**Hand-over after the visit to the viticulture research group**

They want a tracked robot that drives along vineyard rows in winter and prunes dormant vines. It has a jointed arm carrying electric shears. Skilled pruners are hard to find, and the group wants a machine for developing its own cutting software. We would build two a year. It is a premium research product, so function comes before cost.

**Getting about**
- At most 1.4 m wide and 1.9 m long over carrier and sensors, and at most 280 kg with battery.
- Wet, grassed soil: mean ground pressure below 5 kPa. It must turn on the spot at the row end.
- 0.8 m/s on the level, and slopes of 25 %.
- 70 mm clear under the machine at its lowest.

**Pruning**
- It passes with its flank 0.25 m from the vine line and works on one side.
- From one stop it must reach cuts 0.7 to 1.6 m above ground, along 0.6 m of row, past trellis wires.
- Canes up to 25 mm, each cut within 1 s.
- The arm must also carry 2 kg at its bare flange at full reach, for other tools. Their tools fit ISO 9409-1-50-4-M6.

**Supply and sensors**
- 48 V on board, to suit their chargers, and 4 h of work per charge.
- Their lidar is 103 mm across and 72 mm high, with a central 1/4-20 thread and two holes for 4 mm dowels, 89 mm apart. It needs a clear half-circle ahead.
- A colour and depth camera must see the cut.

**Safety and weather**
- Emergency stop to ISO 13850 on the machine, plus a radio stop. After a stop the carrier holds on the slope, and the arm must not drop freely.
- Showers, mud and wet prunings are normal.

Processes and suppliers are open.

**Design reasoning**

## What the row asks of the machine

I budget 210 kg. Adding up the pieces comes nearer 240 kg, so I size with 240 kg, or 2,350 N.

- **Slope of 25 %:** 2,350 × 0.243 = 570 N, plus about 230 N of rolling drag, makes 800 N.
- **Turning on the spot:** with friction 0.6 and 1.2 m of belt on the ground, the scrub moment is 0.6 × 2,350 × 1.2 / 4 = 424 N m. Over a 0.92 m gauge that is 461 N per track, or about 580 N with drag. This sizes the drive.
- **Arm:** 2 kg held level at full reach.
- **Shears:** I assume 3 N per mm² of wood. A 25 mm cane then needs 1,470 N.

## Where the arm stands, and other layout choices

The shoulder is 1.06 m above ground. The farthest cut is 1.6 m up and 0.3 m along the row.

| Choice | Taken | Rejected, and why |
|---|---|---|
| Arm position | 328 mm off centre, on overhanging rails: farthest cut 0.82 m from the shoulder | On the centre line: 1.07 m, which is the whole reach to the blade, so the blade could not be turned |
| Arm axes | Seven | Six: with the blade held in place, the elbow cannot swing round a wire |
| Sprocket | Raised to 385 mm | On the ground run, at 120 mm: the 110 mm motor would hang at 65 mm |
| Track mounting | Sprung on parallel wishbones | Rigid: every stone jolts the arm and lidar |

The raised sprocket has a short wrap. A screw therefore tensions the belt to 1,000 N, so that the lugs stay in their pockets.

## Tracks that stay upright

Each track frame hangs on four equal wishbones, 167 mm between pins, and two coil-over dampers. It moves 14.6 mm each way without tilting. A 21 N/mm spring compressed by 16 mm carries 336 N at ride height.

The same links keep each track parallel to the hull. So the arm's 49 N m, held out sideways, cannot roll the carrier on its springs while both belts lie flat. It moves 49 / (2 × 0.154) = 160 N from one wheel row to the other in each track.

A 318 mm belt gives 2,350 / (2 × 0.318 × 1.2) = 3.1 kPa.

## An arm made of two actuator sizes

Four large actuators turn axes 1 to 4 and three small ones axes 5 to 7. Each has a frameless motor, a 100:1 strain wave gear and a crossed roller bearing. Six spokes in the output flange measure torque.

| Drive | Needs | Has |
|---|---|---|
| Axis 2 | 2 × 9.81 × 0.907 = 17.8 N m, plus about 31.2 for the arm itself: 49 N m | 50 rated, 70 peak; gear 52; motor 0.85 × 100 × 0.7 = 59 |
| Axis 1 | 49 × 0.243 = 12 N m on the slope | 50 |
| Axes 3, 4 | 9.5 N m of payload, plus the forearm; less than axis 2 | 50 |
| Axes 5 to 7 | 2 × 9.81 × 0.171 = 3.4 N m, plus the hand | 9 rated; gear 10 |
| Each track | 580 N × 0.102 = 59 N m | 60 rated, 120 peak |
| Blade | 1,470 N × 0.045 = 66 N m | 2,250 N peak × 34 mm = 77 N m at the ends of its swing |

At axis 1 the 49 N m tilt the bearing with 2 × 49 / 0.068 = 1.4 kN, against its 8.7 kN rating. At the joint's peak of 70 N m the upper arm's slimmest neck, about 62 × 40 mm with 3.2 mm walls, sees about 12 MPa.

The links are hollow aluminium castings. Printed nylon with the same walls would sag about 40 times as far, by the ratio of stiffness. Milling from solid cannot reach inside the curved necks.

## Shears that fit under the wrist

Gearing the blade directly would take another 100:1 behind the 0.8 N m gear motor. A 10 × 2 ball screw does it in line, within the width of a 50 mm tube: 2π × 0.8 × 0.9 / 0.002 = 2,260 N. It pulls the blade through two links. The stroke of 32 mm at 43 mm/s takes 0.75 s. A disc spring keeps blade and hook together.

## Making two a year

Nothing here repays a steel mould or a press tool.

| Pieces | Material | Process and what it asks |
|---|---|---|
| Hull, track frames | Mild steel S235 | Laser, bend, weld; 2 to 8 mm thick |
| Wishbones and their brackets | Structural steel S355 | Laser, bend; holes reamed in line |
| Deck, cage, electronics box | Aluminium 5052-H32 | Laser, bend, weld; 2 and 3 mm sheet |
| Axles, ties, sprocket hubs | Steel C45 | Turned from bar |
| Sprockets | Acetal | Milled in one set-up |
| Rails | Aluminium 6063-T6 | Sawn slot profile |
| Six link shells | Aluminium A356 | Sand cast, 3.2 mm walls; stock left on seats for boring |
| Actuator pieces | Aluminium 6061-T6, 7075-T6 | Turned; bearing seats in one chucking where possible |
| Shear body | Aluminium 7075-T6 | Turned, tongue milled |
| Covers, cradle, camera housing | PA12 | Powder printed |
| Blade and hook | Stainless steel 420 | Laser cut, hardened, ground |

Motors, gears, bearings, belts, wheels, dampers, battery, controllers and sensors are bought.

## Power, leads and stopping

A 48 V, 40 Ah battery lies in the hull. A contactor feeds the tracks and shears, and a 24 V converter feeds the arm.

The arm's harness runs from board to board through 6 mm bores, with slip rings at axes 1, 3, 5 and 7. Those rings have no ways for the shears, so their cable runs outside in slack loops. With it fitted, the controller keeps the roll axes within half a turn each way.

The shears' converter and drive board stand beside the arm under a closed housing, since vents would let in driven rain. A foam gasket lies under its rim and its screw wells. The heat leaves through the arm plate: the converter lies flat on it, and a pad joins the board to it. At two cuts a minute, 1.5 s each, a tenth of 190 W lost makes about 1 W on average.

Either stop opens the contactor, and the track brakes close by spring. Half a second later the arm loses its supply, and each board shorts its motor's windings.

## Building it and getting back in

Weld and coat the hull and track frames. Fit the power electrics and battery in the hull. Build each track, slipping the belt on before the outer wheels, then pin it to the hull. Add the cage, electronics box and rails. Build the actuators on the bench and join the arm from the base outward, plugging each lead on the way. The shears come last.

The battery slides out through a front door. A hatch over the fuse block comes off with two screws. The electronics box's lid lies 5 mm under the rails, so it opens only once the rails and the arm on them are off. That is a poor place for service, and the price of low rails. The group has yet to be asked whether it can work with that; if not, the box needs a side door, and the cage's truss beside it an opening to reach through.

## Does it meet the brief?

| Target | Verdict |
|---|---|
| 1.4 × 1.9 m | Met: 1.24 × 1.68 m with the belt adjuster fully out |
| 280 kg | Met by estimate, about 240 kg; to be weighed |
| Below 5 kPa | Met: 3.1 kPa mean |
| Turning on the spot | To be tested: 59 of 60 N m with even ground pressure; on firm ground the load gathers under the wheels and it takes about 74 N m, within the 120 peak |
| 0.8 m/s | Met: 1.0 m/s |
| 25 % slope | Drive force met: 1,180 N rated against 800 N; grip on wet grass to be tested |
| 70 mm clearance | Met: 78 mm at full compression, under the lower wishbones |
| Reach | Distance met, 0.82 of 1.07 m; blade angles among wires to be tested |
| 25 mm cane in 1 s | 0.75 s to close; cutting force to be tested on wood |
| 2 kg at full reach | Missed once the joint brakes are in: their weight will use up the 1 N m that axis 2 has to spare, which itself rests on an estimated arm weight and a load centred at the flange; a centre more than 50 mm ahead needs peak torque even without them |
| Tool flange | Met: bolt circle, pilot bore, dowel and outside. The rim is 70 mm across, where the standard has 63, so a 63 mm collar stands 7 mm ahead of it |
| 48 V, 4 h | 1.9 kWh at an estimated 270 W; to be tested. Whether their chargers suit lithium iron phosphate cells is a question for the group |
| Lidar | Met: a 1/4-20 screw and two 4 mm dowels, 89 mm apart, hold it. Its axis stands 64 mm ahead of the deck's front edge, so no fixed part rises in the half-circle ahead |
| Camera sees the cut | Missed with a usual lens: the cut lies about 40° below its line of sight, so it sees the cane on the approach only. Tilting it down by those 40° in a deeper hood is not enough: from there the shears' guard hides the jaws up to about 50 mm ahead of the pivot. The camera's place, its hood and the guard have to be worked out together, and view and depth tested at this short range |
| Stops | Two-channel relay for button and radio; ISO 13850 assessment and brake holding to be tested |
| Arm must not drop freely | It sinks at an estimated 5° a second; it does not hold. To be tested |
| Showers and mud | Missed: the arm's running gaps are unsealed. The rest is to be tested, and I expect trouble: the battery door's window is open, and the connector and patch panels have no gaskets. The window needs a cover and the panels need seals |
| Cost | Not costed |

**Weak spots**
- The arm has no friction brakes, which keeps its joints short. A blade that sinks after a stop can cut someone below, so each joint needs a spring-applied brake on its rotor. They add length and weight, so axis 2 needs a third, stronger size of actuator, chosen once its load is summed again with the brakes.
- The 2 kg are for the bare flange. The 1.5 kg shears use most of that.
- The arm's 0.8 mm running gaps are unsealed. Each gap needs a rubber seal, whose drag will blur the torque reading. At the bending joints the barrel's wall opens into the neck, so a place for the seal has to be worked out, and its drag measured.
- The large motors' drive transistors run hot at full current, an estimated 135 °C. Ordinary FR4 board softens at about that, so the boards need transistors with less loss or a better heat path, and the temperature worked out again.

**Open points**

The model that follows doesn't yet have the joint brakes with axis 2's stronger actuator, the seals in the arm's running gaps, a camera that sees the cut, cooler drive boards, or the window cover and panel gaskets. Release waits for all of them.

design.py (build123d, millimetres) builds the pieces and their assembly, and ends with product, the parts list, where each made piece names the folder of its shop programs. Its other words: bodies: what moves as one, the first standing still; joins: how the copies of a body hold; joints: a tree, each at 0 in the pose drawn; stops: copies that meet at the end of a range; loops: pins that close a linkage; couples: gears, screws, belts and cables; springs: their two ends; cables: drawn only; order: each copy with the way it comes from, and how far; show: about six seconds of the product at work; yearly: how many are made in a year; spec: the ratings, loads, sizes and flows of such a product; drives: what moves each axis; tools: tool points with their payload. Part 1 of 5:

FILE: design.py
"""Tracked grapevine pruning robot: a sprung skid-steer carrier, a seven-axis arm and electric shears."""
import math

from build123d import *


# ---------------------------------------------------------------- sizes: fasteners
CLEAR = {2.5: 2.9, 3: 3.4, 4: 4.5, 5: 5.5, 6: 6.6, 8: 9, 10: 11}  # clearance holes
PITCH = {2.5: 0.45, 3: 0.5, 4: 0.7, 5: 0.8, 6: 1, 8: 1.25, 10: 1.5, 12: 1.75}
CAP_HEAD = {2.5: 4.5, 3: 5.5, 4: 7, 5: 8.5, 6: 10, 8: 13}  # ISO 4762
BUTTON_HEAD = {5: (9.5, 2.75), 6: (10.5, 3.3)}  # ISO 7380: across, high
SUNK_HEAD = 2.24  # ISO 10642: head over thread
KEY = {2.5: 2, 3: 2.5, 4: 3, 5: 4, 6: 5, 8: 6}  # hexagon keys
NUT = {3: (5.5, 4), 4: (7, 5), 5: (8, 5), 6: (10, 7), 8: (13, 4), 10: (16, 11.4), 12: (18, 6)}  # across flats, high
WASHER = {5: (5.3, 10, 1), 6: (6.4, 12, 1.6), 10: (10.5, 20, 2)}  # ISO 7089
SHOULDER_SCREW = {8: (6, 11, 4.58, 2.6, 13, 5.5), 12: (10, 16, 7.91, 3, 18, 8)}  # ISO 7379, by its shoulder: thread, neck and head, each across and long
CLINCH_HOLE, CLINCH_BODY, CLINCH_SHANK = {5: 6.4, 6: 8.7}, {5: (8.7, 2), 6: (11, 4)}, 0.9  # self-clinching nuts
TAPPING_D, TAPPING_PILOT = 4.2, 3.3  # screws that cut their own thread
LIMITER_D, LIMITER_FLANGE, LIMITER_T, END_WASHER_T = 9, 14, 1.5, 5  # steel sleeves for M6 in plastics; washers on shaft ends
LEAD_IN, SEAT_TIGHT, SHAFT_FLAT = 0.5, 0.008, 0.5  # the second on the radius of a bearing's seat

# ---------------------------------------------------------------- sizes: arm
ARM_AT, ARM_YAW = (-328, -465), 14  # the foot on its plate; the connector panel looks forward
POSE = (-104, 94, 3, -132, -3, -49, 7)  # axes 1 to 7, from upright
BEND_LIMIT = {2: 129, 4: 148, 6: 120}
LINK_LENGTH = (156.4, 128.4, 210.4, 210.4, 208.4, 105.9, 105.9)  # from each axis to the next, foot first
LINK_STEP = (0, -5.4, -6.4, -6.4, -6.4, 0, 0)  # sideways
TOOL_LENGTH = 65.5  # axis 7 to the tool flange; longer, the shears' guard would meet the arm base sooner as axis 2 folds back
SEAM, BAND = 0.4, 3.5  # half the running gap; how far back the housing's own rim reaches between the shells
SHELL_SCREWS, SINK_DOWN = 6, 0.25
CAST_WALL, END_WALL, CAST_STOCK, SKIRT_WALL, SEAT_PLAY = 3.2, 3.5, 1.5, 2, 0.025  # the skirt covers an actuator's nose
SEAT_GAP = 80  # a barrel's seat leaves so many degrees open to the neck
CROWN = 2  # of a barrel's end, for draft
# Rows of a link, from its roll joint to its barrel: height, inner side, outer side, half width, fullness.
SHOULDER_ROWS = [(0, -46, 46, 46, 2), (24, -46, 46, 46, 2), (48, -46, 46, 46, 2), (56, -43, 46, 45, 2), (63, -31, 46, 42, 2), (70, -12, 47, 37, 2.1),
                 (78, 3, 47, 31, 2.4), (88, 5, 47, 30, 2.7), (104, 1, 47, 36, 3.1), (122, 0, 47, 43, 3.3)]
UPPER_ARM_ROWS = [(0, -46, 46, 46, 2), (24, -46, 46, 46, 2), (48, -46, 46, 46, 2), (64, -44, 46, 45, 2), (84, -32, 46, 41, 2), (106, -11, 46, 35, 2.2),
                  (130, 4, 46, 31, 2.5), (160, 6, 46, 31, 2.8), (184, 0, 46, 37, 3.1), (204, -1, 46, 43, 3.3)]
FOREARM_ROWS = [(0, -35, 35, 35, 2), (20, -35, 35, 35, 2), (42, -35, 35, 35, 2), (56, -32, 36, 34, 2), (76, -19, 38, 31, 2.1), (98, -3, 40, 28, 2.3),
                (126, 7, 43, 25, 2.5), (158, 6, 46, 27, 2.7), (182, -1, 46, 35, 3.1), (202, -2, 46, 43, 3.3)]
WRIST_ROWS = [(0, -35, 35, 35, 2), (20, -35, 35, 35, 2), (40, -35, 35, 35, 2), (47, -31, 36, 33, 2), (54, -18, 38, 29, 2.1), (61, -1, 41, 25, 2.3),
              (70, 10, 44, 23, 2.5), (84, 7, 46, 26, 2.9), (101, 5, 46, 32, 3.3)]
BASE_FOOT_H, BASE_FOOT_BORE, BASE_PCD = 12, 66, 77
BASE_WINDOW = (36, 44)  # behind the connector panel
PANEL_W, PANEL_H, PANEL_Z, PANEL_FRONT, PANEL_WALL = 68, 80, 52, 60, 3
PANEL_SCREW_STEP = 64
PANEL_SOCKETS = [(2, 2), (21, -10), (-20, 0)]  # network, supply, spare: across and up from the middle
PANEL_PORTS = [(-15, 20), (15, 20)]
PORT = (14, 7)
SOCKET_HOLE, PLUG_SEAT, PLUG_L = 12.3, 4, 26
MOUNT_SIDE, MOUNT_H, MOUNT_CORNER, MOUNT_PILOT, MOUNT_SCREW_STEP = 120, 25, 14, 2, 96
CAMERA_ROWS = [(30, 17), (40, 19), (48, 29), (56, 41), (62, 45), (74, 45), (78, 42)]  # camera hood: height over the axis, half width
CAMERA_Z, CAMERA_HOOD, CAMERA_X = 44, 30, 66
CAMERA = (15, 78, 20)  # high, wide, deep
CAMERA_SCREW_STEP = 45
TOOL_FLANGE_H, TOOL_PCD, TOOL_PILOT, TOOL_DOWEL, TOOL_FACE, TOOL_COLLAR = 18, 50, 31.5, 6, 10, (63, 7)  # ISO 9409-1-50-4-M6; the collar stands ahead of the rim: across, high

# ---------------------------------------------------------------- sizes: the arm's actuators
SPIGOT_PLAY, NOSE_PLAY = 0.1, 0.7
MID_WALL, WAIST_WALL, CAP_SPIGOT, CAP_T, CAP_SCREWS = 6, 2.2, 2, 4, 4
WEB_GROOVE_R, WEB_GROOVE_DEEP, SLEEVE_HOLE, SLEEVE_HOLE_STEP = 13, 3.5, 4.5, 15  # they lighten the housing
COIL_GROOVE_R, COIL_GROOVE_W = 25.8, 8  # in a large actuator's cap, round the motor's end windings
ROTOR_BEARING = (12, 21, 5)  # 6801
ROTOR_BORE, ROTOR_SHOULDER, BEARING_LIP, BEARING_FLOAT = 9, 14.8, 18.5, 0.2
TUBE_D, TUBE_BORE = 8, 6
RACE_W, RACE_STANDOFF = 8, 5.5  # crossed roller bearing: width, and its height over the circular spline
RING_W, RING_NOSE, RING_PITCH, SPANNER_PIN = 5, 1.5, 0.75, 2
SEAL_W, SEAL_LIP = 3, 0.3  # the free lip reaches so far into its shaft
HUB_FLOOR, SENSOR_WEB, CLAMP_T, FLEX_BOSS_T, SHIM_T = 5, 4, 5, 4, 0.2
SENSOR_SCREWS, SENSOR_SLOT, SENSOR_SLOT_ARC = 6, 4, 40
BOARD_D, BOARD_HOLE, BOARD_T, BOARD_PCD, BOARD_SCREWS, BOARD_SPACER = 56, 17, 1.6, 45, 3, 5
BOARD_TURN, BEARING_SHIM = 30, 0.5  # the shim is peeled until the torque flange presses 0.03 on the bearing's inner ring
GAP_PAD, GAP_PAD_AT = (10, 10, 6), (-19, 13.5)  # free size, and its place under the bridge; the board squeezes it on a large actuator's cap or the arm plate
CODE_WHEEL, OUTPUT_RING, ENCODER_R = (26, 2.5), (16, 3), 11  # across, thick; both are read at that radius
SLIP_RING = (22, 16)
PHASES, SUPPLY_IN, DATA_IN = (-19, -0.75, -90), (9, 17.75, -27), (15.5, -8.5, 0)  # side-entry sockets on the board: middle, and the way they look
HALL_IN, BUS_OUT = (10.5, -20), (0, -15)  # an upright socket; the holes for the lead through the joint
PEG_HOLE, PEG_AHEAD = 3, 0.35  # Micro-Fit 3.0
PLUG_BACK, PLUG_PITCH, PLUG_Z, CORE_D, LEAD_HOLE = 12.5, 3, 2.2, 1.5, 5  # a power plug's leads, from its socket's middle and over the board
SLACK_R = 17  # of the spare turn that lets a lead be plugged before its actuator goes in


class Actuator:
    """One size of actuator. Heights run from the gap between its two links (0) toward the output."""

    def __init__(self, name, **sizes):
        self.name = name
        vars(self).update(sizes)
        self.bore_r = self.shell_r - self.wall
        self.spigot_r = self.bore_r - SPIGOT_PLAY
        self.floor = self.spline_z - self.spline_w  # the circular spline stands here
        self.back = self.floor - MID_WALL
        self.stack = self.back + self.wall_recess - 1 - self.winding  # front face of the stator's stack
        self.coil_end = self.stack - self.stack_l - self.winding
        self.cap_in = self.coil_end - 1 + self.cap_recess
        self.tail = self.cap_in - CAP_SPIGOT
        self.cap_out = self.tail - CAP_T
        self.board = self.cap_out - BOARD_SPACER
        self.race = self.spline_z + RACE_STANDOFF
        self.race_top = self.race + RACE_W
        self.nose = self.race_top + RING_W
        self.boss = self.spline_z + self.cup_l
        self.hub_face = self.boss + SHIM_T + HUB_FLOOR
        self.front = self.hub_face + SENSOR_WEB
        self.fixed_screws = self.stack - self.stack_l / 2
        self.driven_screws = (self.nose + 1 + self.front) / 2
        self.cap_pcd = self.stator_d / 2 + self.bore_r
        self.thread_d = self.race_od + 2
        self.waist_r, self.waist_top = self.spline_d / 2 + WAIST_WALL, self.race - 2.5
        self.seal_id, self.seal_od = self.race_id + 4, self.race_od - 6
        self.slot_r = self.seal_id / 2 + 0.5 + SENSOR_SLOT / 2


LARGE = Actuator("Large", shell_r=46, wall=4, barrel=54, corner=14, screw=4, screw_l=10, rated=50, peak=70, speed=80,
                 stator_d=70, stack_l=20, winding=5, rim=2, gap_d=51, rotor_id=40, wall_recess=1, cap_recess=3, sleeve_deep=25,
                 spline_z=13, spline_d=70, spline_w=7.5, spline_pcd=62, spline_n=12, spline_screw=12, teeth_d=50.8, cup_l=21.3,
                 boss_d=32, boss_bore=16, boss_pcd=24, boss_n=8, race_id=60, race_od=76, hub_bore=54, sensor_pcd=48, drum_holes=10, cap_holes=18, web_groove=12)
SMALL = Actuator("Small", shell_r=35, wall=3, barrel=47, corner=10, screw=3, screw_l=8, rated=9, peak=28, speed=70,
                 stator_d=50, stack_l=8, winding=4, rim=1.6, gap_d=35, rotor_id=26, wall_recess=0, cap_recess=0, sleeve_deep=18,
                 spline_z=9.5, spline_d=50, spline_w=6, spline_pcd=44, spline_n=6, spline_screw=10, teeth_d=35.6, cup_l=18.5,
                 boss_d=23, boss_bore=11, boss_pcd=17, boss_n=6, race_id=40, race_od=56, hub_bore=37, sensor_pcd=32, drum_holes=3, cap_holes=9, web_groove=6)
ACTUATORS = (LARGE,) * 4 + (SMALL,) * 3
GEAR_RATIO, AIR_GAP, STATOR_SLOTS, ROTOR_POLES = 100, 0.6, 18, 20

# ---------------------------------------------------------------- sizes: shears; z runs forward from the tool flange, x up
SHEAR_DROP, SHEAR_SIDE = 75, 22  # the tube lies under the tool axis, and to its left
SHEAR_TUBE_D, SHEAR_BODY_D, SHEAR_TUBE_Z, SHEAR_TUBE_FLOOR = 50, 46, (-122, 22), 4
SHEAR_BODY_Z, TONGUE_END = (-36, 99), 141
SHEAR_MOTOR_D, SHEAR_MOTOR_L, SHEAR_MOTOR_PCD, SHEAR_MOTOR_PILOT, SHEAR_MOTOR_SHAFT = 32, 70, 24, 16, 6
MOTOR_PLATE_T, MOTOR_PLATE_PCD, COUPLING_ROOM = 6, 39, 32
THRUST_BEARING, THRUST_Z, THRUST_NUT = (8, 22, 11), -7, (14, 6.5)
RETAINER_THREAD, RETAINER_CORE, RETAINER_BORE, RETAINER_W, RETAINER_NOSE, SPANNER_PCD = 30, 28.9, 18, 8, 2, 24  # M30 x 1, behind the thrust bearing
BALL_SCREW_D, BALL_SCREW_LEAD, BALL_SCREW_END, BALL_NUT, BALL_NUT_THREAD = 10, 2, 61, (19.5, 20), 16
SLIDER_D, SLIDER_BORE, SLIDER_BORE_END, SLIDER_Z, SLIDER_PIN_Z, SLIDER_TONGUE = 20, 11, 93.5, (60, 110), 103, 4.6
BLADE_STOCK, BLADE_T, BLADE_LEVER, BLADE_SWING, BEVEL_ANGLE, RELIEF_ANGLE, EDGE_LAND = 5, 4.8, 38, 50, 20, 60, 0.2  # blade and hook are ground on both faces
BLADE_LINK, LINK_W, LINK_T, LINK_PLAY = 37, 12, 2.5, 0.05  # one link on each side of the blade
LINK_PIN, PIN_HEAD, PIN_CLIP = 6, (9, 1.5), (4, 9, 0.7)  # DIN 6799: groove, across, thick
PIVOT_D, PIVOT_BOSS, PIVOT_SHOULDER, THRUST_WASHER = 8, 12, 12, (8.1, 18, 3)
DISC_SPRING, DISC_FITTED = (6.2, 12.5, 0.7), 0.8  # DIN 2093 A, 1 high when free: it presses the blade on the hook with 600 N
BLADE_EDGE = [(8, 8), (14, 40), (-4, 74)]  # shut: across and forward of the pivot
BLADE_BACK = [(-4, 74), (-9, 40), (-11, 4)]
HOOK_EDGE = [(4, 11), (10, 42), (-2, 68)]
HOOK_BACK = [(-2, 68), (21, 46), (26, 14)]
JAW_ROOT_R = 5  # in the inside corners of blade and hook
HOOK_TANG, HOOK_SLOT, HOOK_SINK = (21, 154), (-7, 10), 0.2  # half width and front; the lower link's way
HOOK_SCREWS = [(-14.5, 106), (-14.5, 117), (15.5, 106), (15.5, 134)]  # across, forward
TUBE_SCREW_Z, GUARD_WALL, GUARD_Z, GUARD_EDGE = 15, 2.5, (83, 150), 4.5
CLAMP_Z, CLAMP_W, CLAMP_WALL, CLAMP_EAR, CLAMP_EAR_T, CLAMP_SLIT, CRADLE_T = (-58, -18), 14, 4, 34, 6, 2, 10
LINK_X = BLADE_T / 2 + LINK_PLAY
BLADE_X = -BLADE_T / 2
HOOK_X = BLADE_X - BLADE_T
HALF_SWING = math.radians(BLADE_SWING / 2)
STROKE = 2 * BLADE_LEVER * math.sin(HALF_SWING)
PIVOT = (-BLADE_LEVER * math.cos(HALF_SWING), SLIDER_PIN_Z + BLADE_LINK - STROKE / 2)

# ---------------------------------------------------------------- sizes: hull and deck; y runs back from the sprockets
SHEET, THIN_SHEET, BEND_R, FLANGE, FLANGE_HOLE = 3, 2, 4, 30, 20  # flange and its holes from the outer face
FOLD = SHEET + BEND_R
HULL_X, HULL_FRONT, HULL_CHIN, HULL_KEEL_Y, HULL_KEEL, HULL_TOP, HULL_FRONT_TOP = 180, -725, 190, -610, 100, 499, 375
HULL_STEP_Y, HULL_REAR, HULL_REAR_TOP = 90, 330, 455
HULL_INNER = HULL_X - SHEET
BAR_W, BAR_T, BAR_SCREW_X = 40, 8, 120  # cross bars
BOX_BARS, HATCH_Y, HATCH_BAR, HOOD_BAR, HOOD_LIP = (-620, -180), -58, 70, 300, 80
TRAY_Z, TRAY_Y = 234, (HULL_FRONT + SHEET, 285)  # level with the sill and the bumper's top
DRAIN_D, DRAIN_X, DRAIN_Y = 16, 155, (-590, -150, 300)  # in the keel
DOOR_X, DOOR_Z, DOORWAY_X, DOORWAY_TOP, DOOR_WINDOW, DOOR_WINDOW_Z, LOCK_Z, LOCK_D = 122, (200, 356), 113, 351, (150, 128, 60), 293, 337, 19
DOOR_CROWN = (81, 95, 8)  # the top edge rises round the lock: half width at its top and at its foot, height
DOOR_SCREW_X, DOOR_SCREW_Z, DOOR_STUD = 90, 207, (5.3, 8, 4.5, 14, 1.5)  # the door stands on two headed sleeves, and tilts off them when unlocked
LAMP, LAMP_X, LAMP_Z = (42, 56, 8), 147, 270
BATTERY, BATTERY_Y, BATTERY_PLAY, STRAP_Y, STRAP_W, STRAP_FOOT = (216, 520, 110), -692, 1, (-400, -230), 30, 36
GUIDE_W, GUIDE_T, GUIDE_LEAD_IN, GUIDE_STOP, GUIDE_SCREW_Y = 18, 12, (9, 30), (26, 20), (-675, -490, -310)  # lead-in and end stop: across, long
BATTERY_GAUGE = (76, 10, 3)
BATTERY_FOOT, BATTERY_SCREW_X = (200, 20), 85
ISOLATOR_D, ISOLATOR_L, ISOLATOR_Z = 40, 45, 320  # in the rear wall
MOTOR_CABLE_AT, GLAND_HOLE = (105, 300), 16.3
CHARGE_AT, CHARGE_D, CHARGE_PLATE, CHARGE_PLATE_Y, CHARGE_SCREWS = (-500, 308), 30, (164, 72), -467, (146, 54)  # on the right side
BUMPER_D, BUMPER_WALL, BUMPER_Y, BUMPER_Z, BUMPER_HALF, BUMPER_R, BUMPER_SWEEP, BUMPER_END = 38, 2, -765, 215, 190, 76, 25, 25
STAY_T, STAY_SCREWS = 5, [(-700, 250), (-650, 250)]
STRIP_HALF, STRIP_NOSE, STRIP_PROUD, STRIP_SCREWS = 240, 112, 5, (-150, 0, 150)
DECK_Z, DECK_X, DECK_FRONT, DECK_LIP = HULL_TOP + SHEET, 210, -835, 32
SKIRT_X, SKIRT_Y, SKIRT_Z, SKIRT_END = 203, -752, 370, -505
SKIRT_WINDOW, SKIRT_SLOT_X = (138, 411, 468), 178  # half width, from, to
SKIRT_SIDE_WINDOWS = [(-668, -585, 460, 485), (-672, -578, 392, 438)]
TAB, TAB_Y, TAB_Z = (90, 36, 32), -290, 492  # lugs for tie-down straps: long, out, down
CAGE_X, CAGE_TOP, CAGE_FRONT, CAGE_REAR, CAGE_CHORD, CAGE_BAR, CAGE_POST = 202, 705, -783, -62, 24, 22, 20
CAGE_BAYS, CAGE_BAY, CAGE_FIRST_BAY = 6, 110, -752
END_TRUSS_Y, END_TRUSS_TOP, END_POST_X, END_POST_W, END_SCREW_Z = (-757, -97), 699, 92, 26, (548, 586, 624)
TRUSS_SCREWS = [(117, 680), (141, 605), (112, 548), (26, 566)]  # spare fixings on the front truss
BOX_X, BOX_Y, BOX_TOP, BOX_SHEET = 165, (-690, -135), 709, 2
LID_LIP, LID_FOAM, LID_GAP, LID_GASKET_W, LID_GASKET_OUT = 14, 6, 4, 10, 2  # spacers keep the gap, so that the foam is squeezed by a third
PATCH_X, PATCH_Z, PATCH_LAP, POWER_SOCKET = 150, (512, 668), 18, (9, 17)
POWER_SOCKETS, PATCH_HOLES = [(88, 642), (88, 598)], [(20, 620), (-60, 570), (60, 555), (-95, 630), (-115, 595)]
RAIL_W, RAIL_H, RAIL_Z, RAIL_Y, RAIL_END, RAIL_CELL = 80, 20, 720, (-625, -305), -423, 20
RAIL_SLOT, RAIL_LIP, RAIL_CHAMBER, RAIL_CORE = 6.2, 1.8, (11, 4), 4.2  # slot 6 profile
RISER_W, RISER_X = 24, 184
DECK_OPENING, BOX_CABLE_HOLE = (-145, 145, -598, -210), (0, -505, 30)
DECK_GLANDS, DECK_GLAND_Y = (-70, 10, 92), -733  # stop circuit, shears' supply, lamps
GROMMET = (24, 37, 2.2)  # bore, flange, its thickness
SIDE_PLATE_Z, SIDE_PLATE_SCREW_Z, SIDE_PLATE_SCREW_Y = 652, 666, (-640, -505, -385, -285)
PLATE_X, PLATE_Y, PLATE_T, PLATE_NUT_X = (-400, -62), (-650, -280), 10, (-378, -85)
PLATE_Z = RAIL_Z + RAIL_H + PLATE_T
SHELF_T, SHELF_X, SHELF_Y, SHELF_NOSE, SHELF_SCREWS = 5, 130, (-958, -768), 72, [(100, -790), (85, -818)]
LIDAR_Y, LIDAR_D, LIDAR_BANDS, LIDAR_DOWELS = -899, 103, (20, 44, 8), 89
LIDAR_PLATE, LIDAR_PLATE_CORNER, LIDAR_PLATE_SCREWS = (144, 118, 15), 12, (112, 84)
BUTTON_BOX, BUTTON_BOX_AT, BOX_WALL = (150, 70, 52), (-51, 666), 3
BACK_FOAM, BACK_GAP, BACK_BOSS = 3, 2, 8  # its back plate lies on three bosses and squeezes a foam pad by a third
STOP_X, RESET_X, BUTTON_HOLE, BUTTON_BOX_SCREWS = -3, 44, 22.3, [(-66, 14), (66, 14), (-41, -26)]  # from the box's middle
AERIAL_X, AERIAL_H, AERIAL_CONE = 174, 190, (24, 70)
HOUSING_AT, HOUSING_FOOT, HOUSING_WALL = (-140, -520), (146, 180, 58), 3  # the shears' supply, beside the arm
HOUSING_ROWS = [(58, -73, 73, -90, 90), (70, -73, 50, -88, 60), (88, -72, 40, -86, 40), (148, -64, 36, -76, 26), (166, -52, 30, -62, 16)]  # height, x from, to, y from, to
FLANGE_SOCKET, FLANGE_SOCKET_STEP = 34, 26
HOUSING_SOCKET, HOUSING_SIDE_SOCKET = (4, 30), (-70, 40)
HOUSING_FOAM, HOUSING_GAP, HOUSING_GASKET_W = 3, 2, 8  # its limiters keep the gap, so that the foam is squeezed by a third
HOUSING_SEAMS, HOUSING_SEAM_X, SEAM_W = (55, 140), 50, 1
HOUSING_SCREWS, WELL_D, WELL_FLOOR = [(58, -56), (58, 74), (-58, 74)], 15, 10

# Bought electrics: length, width, height; place and turn of each copy
HULL_UNITS = {"Track controller": ((150, 110, 45), [(85, 184, 90), (-85, 184, -90)]), "Fuse block": ((80, 30, 28), [(-90, -42, 0)]),
              "Contactor": ((60, 45, 60), [(-90, 25, 0)]), "Converter": ((130, 75, 35), [(80, 5, 0)]), "Fuse holder": ((40, 24, 24), [(25, -80, 0), (115, -80, 0)])}
BOX_UNITS = {"Computer": ((200, 150, 65), [(0, -255, 0)]), "Network switch": ((100, 65, 28), [(-75, -405, 0)]), "Safety relay": ((95, 45, 80), [(80, -405, 0)]),
             "Radio": ((80, 55, 25), [(-85, -510, 0)]), "Inertial sensor": ((45, 40, 22), [(0, -590, 0)]), "Small converter": ((75, 55, 30), [(85, -510, 0)]),
             "Lidar interface": ((60, 40, 26), [(-92, -590, 0)]), "Shunt regulator": ((60, 40, 35), [(92, -590, 0)])}
SHEAR_CONVERTER, SHEAR_CONVERTER_AT, SHEAR_DRIVER_AT = (64, 66, 100), (-14, -24), (0, 49)  # in the housing
LUG = 16  # the electrics' feet

# ---------------------------------------------------------------- sizes: track units; x runs outward from the belt's middle
TRACK_X, BELT_W, BELT_T, BELT_BARS = 460, 318, 8, 48
TREAD_H, TREAD_RIB, TREAD_ROOT, TREAD_TIP, BELT_GIVE = 14, 5, 18, 8, 0.3  # the wheels press into the rubber
TREAD_BLOCKS = ([(-150, -108), (-30, 30), (108, 150)], [(-112, -52), (52, 112)])  # the bars take turns
DRIVE_LUG = (100, 24, 12, 16)  # wide, root, tip, high
WHEEL_D, WHEEL_W, WHEEL_X, WHEEL_BEARING = 160, 50, 52, (20, 47, 14)
AXLE_Y, AXLE_Z, AXLE_D = (-600, -390, 0, 390, 600), TREAD_H + BELT_T + WHEEL_D / 2, 30
SPROCKET_Z, SPROCKET_TEETH, SPROCKET_T, SPROCKET_PCD, SPROCKET_POCKET = 385, 10, 20, 64, (34, 17, 19)
SPROCKET_R = 97.9  # 10 teeth of 64 pitch at the belt's cords
HUB_D, HUB_FLANGE, HUB_FLANGE_T, DRIVE_SHAFT, DRIVE_KEY, KEYWAY_DEPTH = 45, 82, 16, 25, (8, 7, 40), 3.3
FRAME_GAP, FRAME_T, FRAME_END_R, FRAME_HEAD_R = 76, 5, 40, 76
IDLER_TRAVEL, SPANNER_WINDOW = (-10, 20), (466, 514, 84, 150)  # the belt is set to 1000 N, so that its lugs stay down in the sprocket
FRAME_X = FRAME_GAP / 2 + FRAME_T
TIES = [(-145, 345), (145, 345), (528, AXLE_Z)]  # the last carries the tension screw
FRAME_WINDOWS = [[(22, 130), (130, 95), (130, 314), (22, 296)], [(175, 95), (231, 95), (231, 295), (175, 295)], [(278, 130), (550, 130), (278, 278)]]  # at each end
TRAY_WINDOWS = [(-85, 85, -680, -590), (-85, 85, -530, -330), (-85, 85, -270, -195)]  # air for the battery
GEARBOX_PILOT, GEARBOX_FLANGE, GEARBOX_PCD = 80, (144, 11), 128
GEAR_MOTOR = [(100, 82), (110, 72), (87, 42)]  # gearbox, motor, brake with encoder: across, long
SUSPENSION_Y, PIN_X, PIN_Z, DAMPER_TOP, PIN_D = 203, 215, (122, 310), 431, 12
BRACKET_T, BRACKET_R, BRACKET_W, BRACKET_REACH, BRACKET_END, BRACKET_WINDOW = 5, 6, 120, 35, 19, 60
WISHBONE = TRACK_X - FRAME_X - BRACKET_REACH - PIN_X
WISHBONE_W, WISHBONE_EYE, WISHBONE_DEEP, WISHBONE_SWING = 107, 16, 28, 5
WISHBONE_OPENING, WISHBONE_OPENING_X = (80, 62, 26), 79
BUSH = (14, 6, 20, 1)  # across, long, flange, flange's thickness
DAMPER_D, DAMPER_ROD, DAMPER_EYE, DAMPER_EYE_W, DAMPER_BODY = 32, 12, 26, 22, 185
SPACER_BORE, SPACER_D, SPACER_PLAY = 13, 16, 0.2  # on each side of a damper's eye
TOP_SPACER, LOW_SPACER = ((room - DAMPER_EYE_W) / 2 - SPACER_PLAY for room in (BRACKET_W - 2 * BRACKET_T, WISHBONE_W - 2 * BUSH[1]))
SPRING_D, SPRING_WIRE, SPRING_COILS, SPRING_SEATS = 56, 6.5, 7, (55, 205)


# ================================================================ shared features
UP = (Align.CENTER, Align.CENTER, Align.MIN)
DOWN = (Align.CENTER, Align.CENTER, Align.MAX)
FLIP = Rot(180, 0, 0)
SIDES = (1, -1)


def facing(point, normal):
    """A place whose z axis is the normal: a screw's head lies on that side."""
    return Plane(origin=point, z_dir=normal).location


def circle_of(pcd, count, z, start=0):
    return [Rot(0, 0, start + 360 * k / count) * Pos(pcd / 2, 0, z) for k in range(count)]


def round_about(radius, z, count=SHELL_SCREWS, start=0):
    """Places on a cylinder that look outward."""
    return [spot * Rot(0, 90, 0) for spot in circle_of(2 * radius, count, z, start)]


def side_plane(x):
    return Plane.YZ.offset(x)


def end_plane(y):
    """Upright across the vehicle; its normal looks forward."""
    return Plane.XZ.offset(-y)


def half_section(*corners):
    """The section of a turned piece: (radius, height), or (radius, height, chamfer)."""
    points = []
    for k, (r, z, *edge) in enumerate(corners):
        here = Vector(r, z)
        neighbours = (corners[k - 1], corners[(k + 1) % len(corners)])
        points += [here + (Vector(*other[:2]) - here).normalized() * edge[0] for other in neighbours] if edge else [here]
    with BuildSketch(Plane.XZ) as section:
        with BuildLine():
            Polyline(*points, close=True)
        make_face()
    return section.sketch


def outline(*corners):
    """A flat face: (u, v), or (u, v, corner radius)."""
    with BuildSketch() as shape:
        with BuildLine():
            Polyline(*[corner[:2] for corner in corners], close=True)
        make_face()
        for u, v, *radius in corners:
            if radius:
                fillet(shape.vertices().sort_by_distance((u, v, 0))[0], radius[0])
    face = shape.sketch.face()
    return face if face.normal_at().Z > 0 else -face


def span(u0, u1, v0, v1, radius=None):
    return outline(*[(u, v, radius) if radius else (u, v) for u, v in ((u0, v0), (u1, v0), (u1, v1), (u0, v1))])


def flange(plane, a, b, reach, way=1, t=SHEET, radius=BEND_R):
    """A square bend on the edge a-b of a sheet that lies on the plane, left of a-b. way 1 folds up; reach is its outer height."""
    start, end = plane.from_local_coords((*a, t / 2)), plane.from_local_coords((*b, t / 2))
    along = (end - start).normalized()
    out = along.cross(plane.z_dir)
    with BuildPart() as bend:
        with BuildSketch(Plane(origin=start, x_dir=out, z_dir=out.cross(plane.z_dir * way))):
            with Locations((0, radius + t / 2)):
                Circle(radius + t)
                Circle(radius, mode=Mode.SUBTRACT)
                Rectangle(2 * (radius + t), 2 * (radius + t), align=(Align.MIN, Align.MAX), mode=Mode.INTERSECT)
                with Locations((radius, 0)):
                    Rectangle(t, reach - radius - t, align=(Align.MIN, Align.MIN))
        extrude(amount=(end - start).length, dir=along)
    return bend.part


def drills(places, d, deep=8):
    """The room of a hole through each place, to be subtracted."""
    return [place * Solid.make_cylinder(d / 2, 2 * deep, Plane.XY.offset(-deep)) for place in places]


def make_ring(bore, outside, height):
    with BuildPart() as ring:
        Cylinder(outside / 2, height, align=UP)
        Hole(bore / 2)
    return ring.part


# ================================================================ standard parts
def make_screw(kind, d, length):
    """Socket screws; the face that bears, or a sunk head's top, lies on z = 0."""
    r, tip = d / 2, 0.12 * d
    if kind == "cap":
        head, top = [(CAP_HEAD[d] / 2, 0), (CAP_HEAD[d] / 2, d, 0.1 * d), (0, d)], d
    elif kind == "button":
        across, top = BUTTON_HEAD[d]
        head = [(across / 2, 0), (across / 2, 0.15 * top), (0.42 * across, 0.55 * top), (0.24 * across, top), (0, top)]
    else:
        head, top = [(SUNK_HEAD * r, 0), (0, 0)], 0
    with BuildPart() as screw:
        revolve(half_section((0, -length), (r, -length, tip), (r, r - SUNK_HEAD * r if kind == "sunk" else 0), *head), Axis.Z)
        with BuildSketch(Plane.XY.offset(top)):
            RegularPolygon(KEY[d] * (0.5 if kind == "cap" else 0.4), 6, major_radius=False)
        extrude(amount=-0.4 * d, mode=Mode.SUBTRACT)
    return screw.part


def make_tapping_screw(length):
    with BuildPart() as screw:
        revolve(half_section((0, -length), (TAPPING_D / 2, -length, 1.5), (TAPPING_D / 2, 0), (4, 0), (4, 3, 1), (0, 3)), Axis.Z)
    return screw.part


def make_hexagon_bolt(d, length, flats=None):
    flats = flats or NUT[d][0]
    with BuildPart() as bolt:
        with BuildSketch():
            RegularPolygon(flats / 2, 6, major_radius=False)
        extrude(amount=0.4 * flats)
        Cylinder(d / 2, length, align=DOWN)
    return bolt.part


def make_shoulder_screw(shoulder_d, shoulder):
    """The shoulder stands on z = 0."""
    d, length, neck, neck_l, across, high = SHOULDER_SCREW[shoulder_d]
    ground, relief, top = shoulder_d / 2 - 0.015, 0.47 * shoulder_d, shoulder + high
    with BuildPart() as screw:
        revolve(half_section((0, -length), (d / 2, -length, 0.6 * PITCH[d]), (d / 2, -neck_l), (neck / 2, -neck_l), (neck / 2, 0), (ground, 0, 0.03 * shoulder_d),
                             (ground, shoulder - 2), (relief, shoulder - 2), (relief, shoulder), (across / 2, shoulder), (across / 2, top, 0.04 * across), (0, top)), Axis.Z)
        with BuildSketch(Plane.XY.offset(top)):
            RegularPolygon(shoulder_d / 4, 6, major_radius=False)
        extrude(amount=-0.6 * high, mode=Mode.SUBTRACT)
    return screw.part


def make_nut(d, flats=None, height=None):
    with BuildPart() as nut:
        with BuildSketch():
            RegularPolygon((flats or NUT[d][0]) / 2, 6, major_radius=False)
            Circle(d / 2, mode=Mode.SUBTRACT)
        extrude(amount=height or NUT[d][1])
    return nut.part


def make_clinch_nut(d):
    across, high = CLINCH_BODY[d]
    with BuildPart() as nut:
        Cylinder(across / 2, high, align=UP)
        Cylinder(CLINCH_HOLE[d] / 2, CLINCH_SHANK, align=DOWN)
        Hole(d / 2)
    return nut.part


def make_sleeve(bore, outside, length, flange_d, flange_t):
    """Its flange lies on z = 0."""
    with BuildPart() as sleeve:
        Cylinder(flange_d / 2, flange_t, align=UP)
        Cylinder(outside / 2, length, align=DOWN)
        Hole(bore / 2)
    return sleeve.part


def make_dowel(d, length):
    with BuildPart() as pin:
        revolve(half_section((0, 0), (d / 2, 0, 0.1 * d), (d / 2, length, 0.1 * d), (0, length)), Axis.Z)
    return pin.part


def make_bearing_ring(sizes, outer):
    bore, outside, width = sizes
    section = (outside - bore) / 2
    return make_ring(bore + 0.68 * section, outside, width) if outer else make_ring(bore, bore + 0.64 * section, width)


def make_panel_fitting(thread, collar, high, deep, bore=0):
    """A round socket, gland or button: a collar on the panel, a threaded barrel behind it."""
    with BuildPart() as fitting:
        revolve(half_section((bore / 2, -deep), (thread / 2, -deep), (thread / 2, 0), (collar / 2, 0), (collar / 2, min(high, 3), 0.6),
                             (0.38 * collar, min(high, 3)), (0.38 * collar, high + 1, 0.5), (bore / 2, high + 1)), Axis.Z)
    return fitting.part


def make_plug():
    """A round plug whose sleeve pushes over a socket's nose."""
    with BuildPart() as plug:
        revolve(half_section((0, 5), (6.08, 5), (6.08, 0), (7.5, 0), (7.5, 14), (4.5, PLUG_L), (0, PLUG_L)), Axis.Z)
    return plug.part


def make_unit(length, width, height):
    """A boxed electrical unit with cooling ribs, a terminal strip and two feet."""
    with BuildPart() as unit:
        Box(length, width, height, align=UP)
        fillet(unit.edges().filter_by(Axis.Z), 3)
        with Locations((0, 0, height)), GridLocations(10, 1, int(length / 10) - 2, 1):
            Box(4, width, 0.15 * height, align=DOWN, mode=Mode.SUBTRACT)
        with Locations((0, -width / 2, height / 2)):
            Box(0.6 * length, 10, 10)
        Box(length + 2 * LUG, LUG, SHEET, align=UP)
        with GridLocations(length + LUG, 1, 2, 1):
            Hole(CLEAR[5] / 2)
    return unit.part


# ================================================================ arm: actuators
def make_joint_housing(a):
    """Motor behind the middle wall, gear and output bearing in front of it; its band shows between the shells."""
    nose_r, seat_r, stator_r = a.bore_r - NOSE_PLAY, ROTOR_BEARING[1] / 2 - SEAT_TIGHT, a.stator_d / 2
    seat_z, core_r = a.back + ROTOR_BEARING[2], (a.thread_d - RING_PITCH) / 2
    with BuildPart() as housing:
        revolve(half_section(
            (stator_r, a.tail, LEAD_IN), (a.spigot_r, a.tail, LEAD_IN), (a.spigot_r, -BAND), (a.shell_r, -BAND), (a.shell_r, -SEAM), (a.waist_r, -SEAM),
            (a.waist_r, a.waist_top), (nose_r, a.waist_top), (nose_r, a.nose, LEAD_IN), (a.thread_d / 2, a.nose), (a.thread_d / 2, a.race_top + RING_NOSE),
            (core_r, a.race_top + RING_NOSE), (core_r, a.race_top - 0.2), (a.race_od / 2, a.race_top - 0.2, 0.3), (a.race_od / 2, a.race), (a.spline_d / 2, a.race, LEAD_IN),
            (a.spline_d / 2, a.floor), (BEARING_LIP / 2, a.floor), (BEARING_LIP / 2, seat_z), (seat_r, seat_z), (seat_r, a.back, LEAD_IN),
            (stator_r - a.rim / 2, a.back), (stator_r - a.rim / 2, a.stack), (stator_r, a.stack)), Axis.Z)
        add(drills(circle_of(a.spline_pcd, a.spline_n, a.floor - MID_WALL / 2), 3, MID_WALL / 2), mode=Mode.SUBTRACT)
        with Locations(*circle_of(a.cap_pcd, CAP_SCREWS, a.tail, 45)):
            Hole(3 / 2, 9)
        with Locations(*round_about(a.spigot_r, a.fixed_screws)):
            Hole(a.screw / 2, 8)
        between_screws = [turn for turn in range(0, 360, SLEEVE_HOLE_STEP) if turn % (360 / SHELL_SCREWS) and (turn - 45) % (360 / CAP_SCREWS)]
        with Locations(*[Rot(0, 0, turn) * Pos(a.cap_pcd / 2, 0, a.tail) for turn in between_screws]):
            Hole(SLEEVE_HOLE / 2, a.sleeve_deep)
        with Locations((0, 0, a.back)):
            add(make_ring(2 * WEB_GROOVE_R, 2 * (WEB_GROOVE_R + a.web_groove), WEB_GROOVE_DEEP), mode=Mode.SUBTRACT)
            if a.wall_recess:  # room for the end windings
                add(make_ring(2 * WEB_GROOVE_R, a.stator_d - a.rim, a.wall_recess), mode=Mode.SUBTRACT)
    return housing.part


def make_motor_cap(a):
    """Carries the rotor's rear bearing, which floats, and the drive board."""
    seat_r, seat_z = ROTOR_BEARING[1] / 2, a.cap_in - ROTOR_BEARING[2] - BEARING_FLOAT
    with BuildPart() as cap:
        revolve(half_section((BEARING_LIP / 2, a.cap_out), (a.spigot_r - 0.2, a.cap_out, LEAD_IN), (a.spigot_r - 0.2, a.tail), (a.stator_d / 2 - 0.02, a.tail),
                             (a.stator_d / 2 - 0.02, a.cap_in, LEAD_IN), (seat_r, a.cap_in, LEAD_IN), (seat_r, seat_z), (BEARING_LIP / 2, seat_z)), Axis.Z)
        with PolarLocations(a.cap_pcd / 2, CAP_SCREWS, 45):
            Hole(CLEAR[3] / 2)
        with Locations(*[spot * FLIP for spot in circle_of(BOARD_PCD, BOARD_SCREWS, a.cap_out, BOARD_TURN)]):
            Hole(2.5 / 2, CAP_T + CAP_SPIGOT)
        with Locations((-lead_r(a), 0)):  # the motor's leads
            Hole(LEAD_HOLE / 2)
        with PolarLocations(vent_r(a), BOARD_SCREWS, BOARD_TURN + 60):  # vents; one passes the Hall sensors' lead
            Hole(a.cap_holes / 2)
        if a.cap_recess:  # room for the end windings
            with Locations((0, 0, a.cap_in - a.cap_recess)):
                add(make_ring(2 * COIL_GROOVE_R, 2 * (COIL_GROOVE_R + COIL_GROOVE_W), a.cap_recess), mode=Mode.SUBTRACT)
    return cap.part


def make_lead_bush(a):
    return make_sleeve(3.8, LEAD_HOLE - 0.05, CAP_T + CAP_SPIGOT - a.cap_recess, 6.5, 0.6)


def lead_r(a):
    return a.gap_d / 2 + 3


def vent_r(a):
    return 0.28 * a.stator_d + 3


def make_rotor_shaft(a):
    journal, drum = ROTOR_BEARING[0] / 2 + 0.005, a.rotor_id / 2 - 0.015
    stop, end, top = a.stack + 2, a.cap_out - 0.5 - CODE_WHEEL[1], a.spline_z + 2
    with BuildPart() as shaft:
        revolve(half_section((ROTOR_BORE / 2, end), (journal, end, 0.3), (journal, a.cap_in), (ROTOR_SHOULDER / 2, a.cap_in), (ROTOR_SHOULDER / 2, stop - a.stack_l - 4),
                             (drum, stop - a.stack_l - 4, LEAD_IN), (drum, stop), (drum + 1.5, stop), (drum + 1.5, stop + 1.5), (ROTOR_SHOULDER / 2, stop + 1.5),
                             (ROTOR_SHOULDER / 2, a.back), (journal, a.back), (journal, top, 0.3), (ROTOR_BORE / 2, top)), Axis.Z)
        with Locations((ROTOR_BEARING[0] / 2 - SHAFT_FLAT, 0, a.floor + 1)):  # drives the wave generator
            Box(2, ROTOR_BEARING[0], top, align=(Align.MIN, Align.CENTER, Align.MIN), mode=Mode.SUBTRACT)
        with PolarLocations((drum + ROTOR_SHOULDER / 2) / 2, 6):  # for lightness and balancing
            Hole(a.drum_holes / 2)
    return shaft.part


def make_output_hub(a):
    """A cup over the flexspline that stands in the output bearing."""
    seat = a.race_id / 2 + 0.005
    with BuildPart() as hub:
        revolve(half_section((a.hub_bore / 2, a.race - 1.5, 0.3), (seat + 1.8, a.race - 1.5), (seat + 1.8, a.race), (seat, a.race), (seat, a.hub_face, LEAD_IN),
                             (a.boss_bore / 2, a.hub_face, 0.3), (a.boss_bore / 2, a.boss + SHIM_T, 0.3), (a.hub_bore / 2, a.boss + SHIM_T)), Axis.Z)
        with PolarLocations(a.boss_pcd / 2, a.boss_n):
            Hole(CLEAR[3] / 2)
        with PolarLocations(a.sensor_pcd / 2, SENSOR_SCREWS, 30):
            Hole(a.screw / 2)
    return hub.part


def make_friction_shim(a):
    """Keeps the flexspline from slipping on the hub."""
    with BuildPart() as shim:
        add(make_ring(a.boss_bore + 0.2, a.boss_d, SHIM_T))
        with PolarLocations(a.boss_pcd / 2, a.boss_n):
            Hole(CLEAR[3] / 2)
    return shim.part


def make_torque_flange(a):
    """Clamps the bearing's inner ring over a shim, and carries the next shell on six spokes, whose strain gives the torque."""
    bore, foot, rim_z, eye = a.race_id / 2 + 0.02, a.race_top + BEARING_SHIM, a.nose + 1, (a.sensor_pcd - a.screw * SUNK_HEAD) / 2 - 1
    with BuildPart() as part:
        revolve(half_section((bore, foot, 0.3), (a.seal_id / 2, foot, LEAD_IN), (a.seal_id / 2, rim_z), (a.spigot_r, rim_z), (a.spigot_r, a.front, 1),
                             (eye, a.front), (eye, a.hub_face), (bore, a.hub_face)), Axis.Z)
        with BuildSketch(Plane.XY.offset(rim_z)):
            with PolarLocations(0, SHELL_SCREWS):
                SlotArc(Edge.make_circle(a.slot_r, start_angle=-SENSOR_SLOT_ARC / 2, end_angle=SENSOR_SLOT_ARC / 2), SENSOR_SLOT)
        extrude(amount=a.front - rim_z, mode=Mode.SUBTRACT)
        with Locations(*circle_of(a.sensor_pcd, SENSOR_SCREWS, a.front, 30)):
            CounterSinkHole(CLEAR[a.screw] / 2, a.screw * SUNK_HEAD / 2, SENSOR_WEB, 90)
        with Locations(*round_about(a.spigot_r, a.driven_screws)):
            Hole(a.screw / 2, a.spigot_r - a.slot_r)
    return part.part


def make_bearing_shim(a):
    return make_ring(a.race_id + 0.2, a.seal_id, BEARING_SHIM)


def make_bearing_nut(a):
    """Screws into the housing's nose onto the bearing's outer ring, and holds the seal."""
    with BuildPart() as nut:
        revolve(half_section((a.seal_od / 2, a.race_top), (a.race_od / 2 - 0.2, a.race_top), (a.race_od / 2 - 0.2, a.race_top + RING_NOSE),
                             (a.thread_d / 2, a.race_top + RING_NOSE), (a.thread_d / 2, a.nose), (a.seal_od / 2, a.nose, 0.3)), Axis.Z)
        with Locations(*circle_of((a.seal_od + a.thread_d - RING_PITCH) / 2, 2, a.nose)):  # for a pin spanner
            Hole(SPANNER_PIN / 2, 3)
    return nut.part


def make_flexspline_clamp(a):
    """Its pilot centres flexspline and hub; it holds the cable tube."""
    face, pilot = a.boss - FLEX_BOSS_T, a.boss_bore / 2 - 0.015
    with BuildPart() as clamp:
        revolve(half_section((TUBE_D / 2 + 0.025, face - CLAMP_T, 0.3), (a.boss_d / 2, face - CLAMP_T, LEAD_IN), (a.boss_d / 2, face), (pilot, face),
                             (pilot, a.boss + 2, 0.3), (TUBE_D / 2 + 0.025, a.boss + 2)), Axis.Z)
        with PolarLocations(a.boss_pcd / 2, a.boss_n):
            Hole(3 / 2)
    return clamp.part


def tube_length(a):
    return a.boss + 2 - a.board + BOARD_T


def make_cable_tube(a):
    return make_ring(TUBE_BORE, TUBE_D, tube_length(a))

def make_drive_board():
    with BuildPart() as board:
        Cylinder(BOARD_D / 2, BOARD_T, align=UP)
        Hole(BOARD_HOLE / 2)
        with PolarLocations(BOARD_PCD / 2, BOARD_SCREWS):
            Hole(2.7 / 2)
        with Locations(*[Pos(u, v) * Rot(0, 0, looks) * Pos(PEG_AHEAD, 0) for u, v, looks in (PHASES, SUPPLY_IN)]):
            Hole(PEG_HOLE / 2)
    return board.part


def make_gap_pad():
    """Leads the heat of the board's bridge into the motor cap or the arm plate."""
    with BuildPart() as pad:
        Box(*GAP_PAD, align=UP)
    return pad.part


def make_stator_stack(a):
    with BuildPart() as stack:
        add(make_ring(a.gap_d, a.stator_d - 0.04, a.stack_l))
        with PolarLocations(a.gap_d / 2, STATOR_SLOTS):
            Box(2.4, 1.2, a.stack_l, align=UP, mode=Mode.SUBTRACT)
    return stack.part


def make_stator_windings(a):
    outer, inner = a.stator_d / 2 - a.rim, a.gap_d / 2 + 1.3
    with BuildPart() as windings:
        revolve(half_section((inner, 0), (outer, 0), (outer, -a.winding, 1.2), (inner, -a.winding, 1.2)), Axis.Z)
        with Locations((0, 0, -a.winding)), PolarLocations((outer + inner) / 2, STATOR_SLOTS):
            Box(outer - inner + 2, 1, 1.5 * a.winding, mode=Mode.SUBTRACT)
    return windings.part


def make_motor_rotor(a):
    outer = a.gap_d / 2 - AIR_GAP
    with BuildPart() as rotor:
        add(make_ring(a.rotor_id, 2 * outer, a.stack_l + 4))
        with PolarLocations(outer, ROTOR_POLES):
            Box(outer - a.rotor_id / 2, 0.5, a.stack_l + 4, align=UP, mode=Mode.SUBTRACT)
    return rotor.part


def make_circular_spline(a):
    with BuildPart() as ring:
        revolve(half_section((0.501 * a.teeth_d, a.floor), (a.spline_d / 2 - 0.01, a.floor, 0.6), (a.spline_d / 2 - 0.01, a.spline_z, 0.6), (0.501 * a.teeth_d, a.spline_z)), Axis.Z)
        with PolarLocations(a.spline_pcd / 2, a.spline_n):
            Hole(CLEAR[3] / 2)
    return ring.part


def make_flexspline(a):
    outer, inner, boss = 0.496 * a.teeth_d, 0.479 * a.teeth_d, a.boss_d / 2
    with BuildPart() as cup:
        revolve(half_section((inner, a.floor + 0.3), (outer, a.floor + 0.3), (outer, a.boss - 1, 1.5), (boss, a.boss - 1), (boss, a.boss), (a.boss_bore / 2, a.boss),
                             (a.boss_bore / 2, a.boss - FLEX_BOSS_T), (boss, a.boss - FLEX_BOSS_T), (boss, a.boss - 1.7), (inner, a.boss - 1.7, 1.2)), Axis.Z)
        with PolarLocations(a.boss_pcd / 2, a.boss_n):
            Hole(CLEAR[3] / 2)
    return cup.part


def make_wave_generator(a):
    """Driven by the rotor shaft's flat, and bonded to it with retaining compound."""
    bore, hub, rim, foot = ROTOR_BEARING[0] / 2 + 0.02, ROTOR_SHOULDER / 2, 0.475 * a.teeth_d, a.back + ROTOR_BEARING[2]
    with BuildPart() as cam:
        revolve(half_section((bore, foot, 0.3), (hub, foot), (hub, a.floor + 0.5), (rim, a.floor + 0.5), (rim, a.spline_z, 0.4), (0.92 * rim, a.spline_z),
                             (0.92 * rim, a.spline_z - 2), (0.8 * rim, a.spline_z - 2), (0.8 * rim, a.spline_z), (hub + 1, a.spline_z), (hub + 1, a.spline_z + 2), (bore, a.spline_z + 2)), Axis.Z)
        extrude(Pos(0, 0, a.spline_z + 2) * span(ROTOR_BEARING[0] / 2 - SHAFT_FLAT + 0.02, bore + 0.5, -3, 3), 0.5 - a.spline_w)
    return cam.part


def make_roller_ring(a, outer):
    middle = (a.race_id + a.race_od) / 2
    return make_ring(middle + 0.6, a.race_od, RACE_W) if outer else make_ring(a.race_id, middle - 0.6, RACE_W)


def make_output_seal(a):
    inner, outer = a.seal_id / 2, a.seal_od / 2
    with BuildPart() as seal:
        revolve(half_section((outer, 0), (outer, SEAL_W), (inner + 1, SEAL_W), (inner - SEAL_LIP, 1), (inner + 0.6, 0.4), (inner + 1.8, 2), (outer - 1, 2), (outer - 1, 0)), Axis.Z)
    return seal.part


def make_strain_gauges(a):
    """A foil ring with a gauge on each spoke."""
    return make_ring(2 * a.slot_r - SENSOR_SLOT, 2 * a.slot_r + SENSOR_SLOT, 0.3)


def make_slip_ring_rotor():
    with BuildPart() as rotor:
        Cylinder(5.9, SLIP_RING[1] - 1, align=UP)
        Cylinder(TUBE_BORE / 2 + 0.25, 6, align=DOWN)  # a rubber spigot that pushes into the cable tube
    return rotor.part


def make_slip_ring_stator():
    with BuildPart() as stator:
        Cylinder(SLIP_RING[0] / 2, SLIP_RING[1], align=UP)
        Cylinder(6, SLIP_RING[1] - 0.9, align=UP, mode=Mode.SUBTRACT)
    return stator.part


# ================================================================ arm: shells
def section(z, y0, y1, half, full):
    """A rounded outline at height z: full 2 is an ellipse, 3 is nearer a square."""
    bulge = lambda v: math.copysign(abs(round(v, 9)) ** (2 / full), v)
    turns = [math.radians(15 * k - 90) for k in range(24)]
    points = [(half * bulge(math.cos(t)), (y0 + y1) / 2 + (y1 - y0) / 2 * bulge(math.sin(t)), z) for t in turns]
    return Face(Wire([Edge.make_spline(points, periodic=True, parameters=list(range(25)))]))


def even(rows, count=32):
    """Rows at even steps, on curves that pass through the given ones without overshooting."""
    steps = [math.hypot(b[0] - a[0], max(abs(v - u) for u, v in zip(a[1:4], b[1:4]))) for a, b in zip(rows, rows[1:])]
    rates = [[(v - u) / h for u, v in zip(a, b)] for a, b, h in zip(rows, rows[1:], steps)]
    slopes = [rates[0], *([2 * p * q / (p + q) if p * q > 0 else 0 for p, q in zip(a, b)] for a, b in zip(rates, rates[1:])), rates[-1]]
    out = []
    for i in range(count):
        s, k = i * sum(steps) / (count - 1), 0
        while k < len(steps) - 1 and s > steps[k]:
            s, k = s - steps[k], k + 1
        t, h = s / steps[k], steps[k]
        out.append([(1 + 2 * t) * (1 - t) ** 2 * a + t * (1 - t) ** 2 * h * p + t * t * (3 - 2 * t) * b + t * t * (t - 1) * h * q
                    for a, b, p, q in zip(rows[k], rows[k + 1], slopes[k], slopes[k + 1])])
    return out


def within(rows, wall):
    """The rows of the room behind a wall."""
    room = []
    for k, (z, y0, y1, half, full) in enumerate(rows):
        a, b = rows[max(k - 1, 0)], rows[min(k + 1, len(rows) - 1)]
        inner, outer, across = (wall * min(math.hypot(1, (b[i] - a[i]) / (b[0] - a[0])), 3.5) for i in (1, 2, 3))
        room.append((z, y0 + inner, y1 - outer, half - across, full))
    return room


def barrel_frame(index):
    """At the gap of a link's bending joint: z runs into the barrel, x toward the neck."""
    return Plane(origin=(0, LINK_STEP[index], LINK_LENGTH[index]), x_dir=(0, 0, -1), z_dir=(0, 1, 0))


def shell_screws(a, holds_housing):
    return round_about(a.shell_r - SINK_DOWN, -a.fixed_screws if holds_housing else a.driven_screws)


def link_screws(index):
    """Links 1, 3 and 5 hold a housing in their barrel, links 2, 4 and 6 in their round end."""
    in_barrel = index % 2 == 1
    roll, bend = (ACTUATORS[index - 1], ACTUATORS[index]) if in_barrel else (ACTUATORS[index], ACTUATORS[index - 1])
    return roll, bend, shell_screws(roll, not in_barrel), [barrel_frame(index).location * spot for spot in shell_screws(bend, in_barrel)[1:]]


def link_ends(index):
    """The round end and the barrel: frame, actuator, height of the rim, and the seat from and to."""
    roll, bend, _, _ = link_screws(index)
    holding = lambda a: (a, BAND, (BAND, -a.cap_out))
    driven = lambda a: (a, SEAM, (a.nose, a.front + 1))
    ends = (driven(roll), holding(bend)) if index % 2 else (holding(roll), driven(bend))
    return (Location(), *ends[0]), (barrel_frame(index).location, *ends[1])


def barrel_half(index, stock, inset=0, end_inset=0):
    frame, a, rim, _ = link_ends(index)[1]
    r, top = a.shell_r - inset, a.barrel - end_inset + CROWN / 2
    with BuildPart() as barrel:
        with BuildSketch(frame * Plane.XZ.location) as half:
            with BuildLine():
                Polyline((0, top), (0, rim - stock), (r, rim - stock), (r, top - CROWN))
                TangentArc((0, top), (r, top - CROWN), tangent=(1, 0))
            make_face()
            fillet(half.vertices().sort_by_distance((r, top, 0))[0], a.corner - inset)
        revolve(axis=frame.z_axis)
    return barrel.part


def link_skin(index, rows):
    """A round end that flows over a slim neck into one half of a bending joint's barrel."""
    barrel = barrel_half(index, CAST_STOCK)
    with BuildPart() as skin:
        loft([section(*row) for row in even(rows)])
        add(barrel)
    return skin.part


def link_room(index, rows):
    """What the core leaves hollow; a band stands in it for each seat."""
    barrel = barrel_half(index, 2 * CAST_STOCK, CAST_WALL, END_WALL)
    with BuildPart() as room:
        loft([section(*row) for row in within(even(rows), CAST_WALL)])
        add(barrel)
        for (frame, a, _, (low, high)), gap in zip(link_ends(index), (0, SEAT_GAP)):
            r, top = a.spigot_r - CAST_STOCK, high - CAST_STOCK - 2 * SEAT_PLAY
            band = half_section((r, low), (r + a.wall, low - a.wall), (r + a.wall, top + a.wall), (r, top))
            revolve(frame * Rot(0, 0, gap / 2) * band, frame.z_axis, 360 - gap, mode=Mode.SUBTRACT)
    return room.part


def link_shell(index, rows):
    """The casting with its rims faced, its seats bored and its screw holes sunk."""
    roll, bend, roll_screws, bend_screws = link_screws(index)
    skin, room = link_skin(index, rows), link_room(index, rows)
    with BuildPart() as shell:
        add(skin)
        add(room, mode=Mode.SUBTRACT)
        for frame, a, rim, (low, high) in link_ends(index):
            seat, skirt = a.spigot_r + SEAT_PLAY, a.shell_r - SKIRT_WALL
            mouth = [(skirt, rim), (skirt, low), (seat, low)] if low > rim else [(seat, rim, LEAD_IN)]
            revolve(frame * half_section((0, -2), (a.shell_r + 2, -2), (a.shell_r + 2, rim), *mouth, (seat, high), (0, high)), frame.z_axis, mode=Mode.SUBTRACT)
        for a, spots in ((roll, roll_screws), (bend, bend_screws)):
            with Locations(*spots):
                CounterSinkHole(CLEAR[a.screw] / 2, a.screw * SUNK_HEAD / 2, 2 * a.wall, 90)
    return shell.part


def make_shoulder_shell():
    return link_shell(1, SHOULDER_ROWS)


def make_upper_arm_shell():
    return link_shell(2, UPPER_ARM_ROWS)


def make_elbow_shell():
    return link_shell(3, UPPER_ARM_ROWS)


def make_forearm_shell():
    return link_shell(4, FOREARM_ROWS)


def make_wrist_shell():
    return link_shell(5, WRIST_ROWS)


def make_hand_shell():
    return link_shell(6, WRIST_ROWS)


TOOL_FLANGE_SCREWS = round_about(SMALL.shell_r - SINK_DOWN, TOOL_LENGTH - (TOOL_FLANGE_H + TOOL_FACE) / 2 - 1, 3, 60)
CAMERA_FRONT = CAMERA_Z + CAMERA_HOOD / 2
CAMERA_SCREWS = [Pos(CAMERA_X, s * CAMERA_SCREW_STEP / 2, CAMERA_Z - CAMERA_HOOD / 2) * FLIP for s in SIDES]
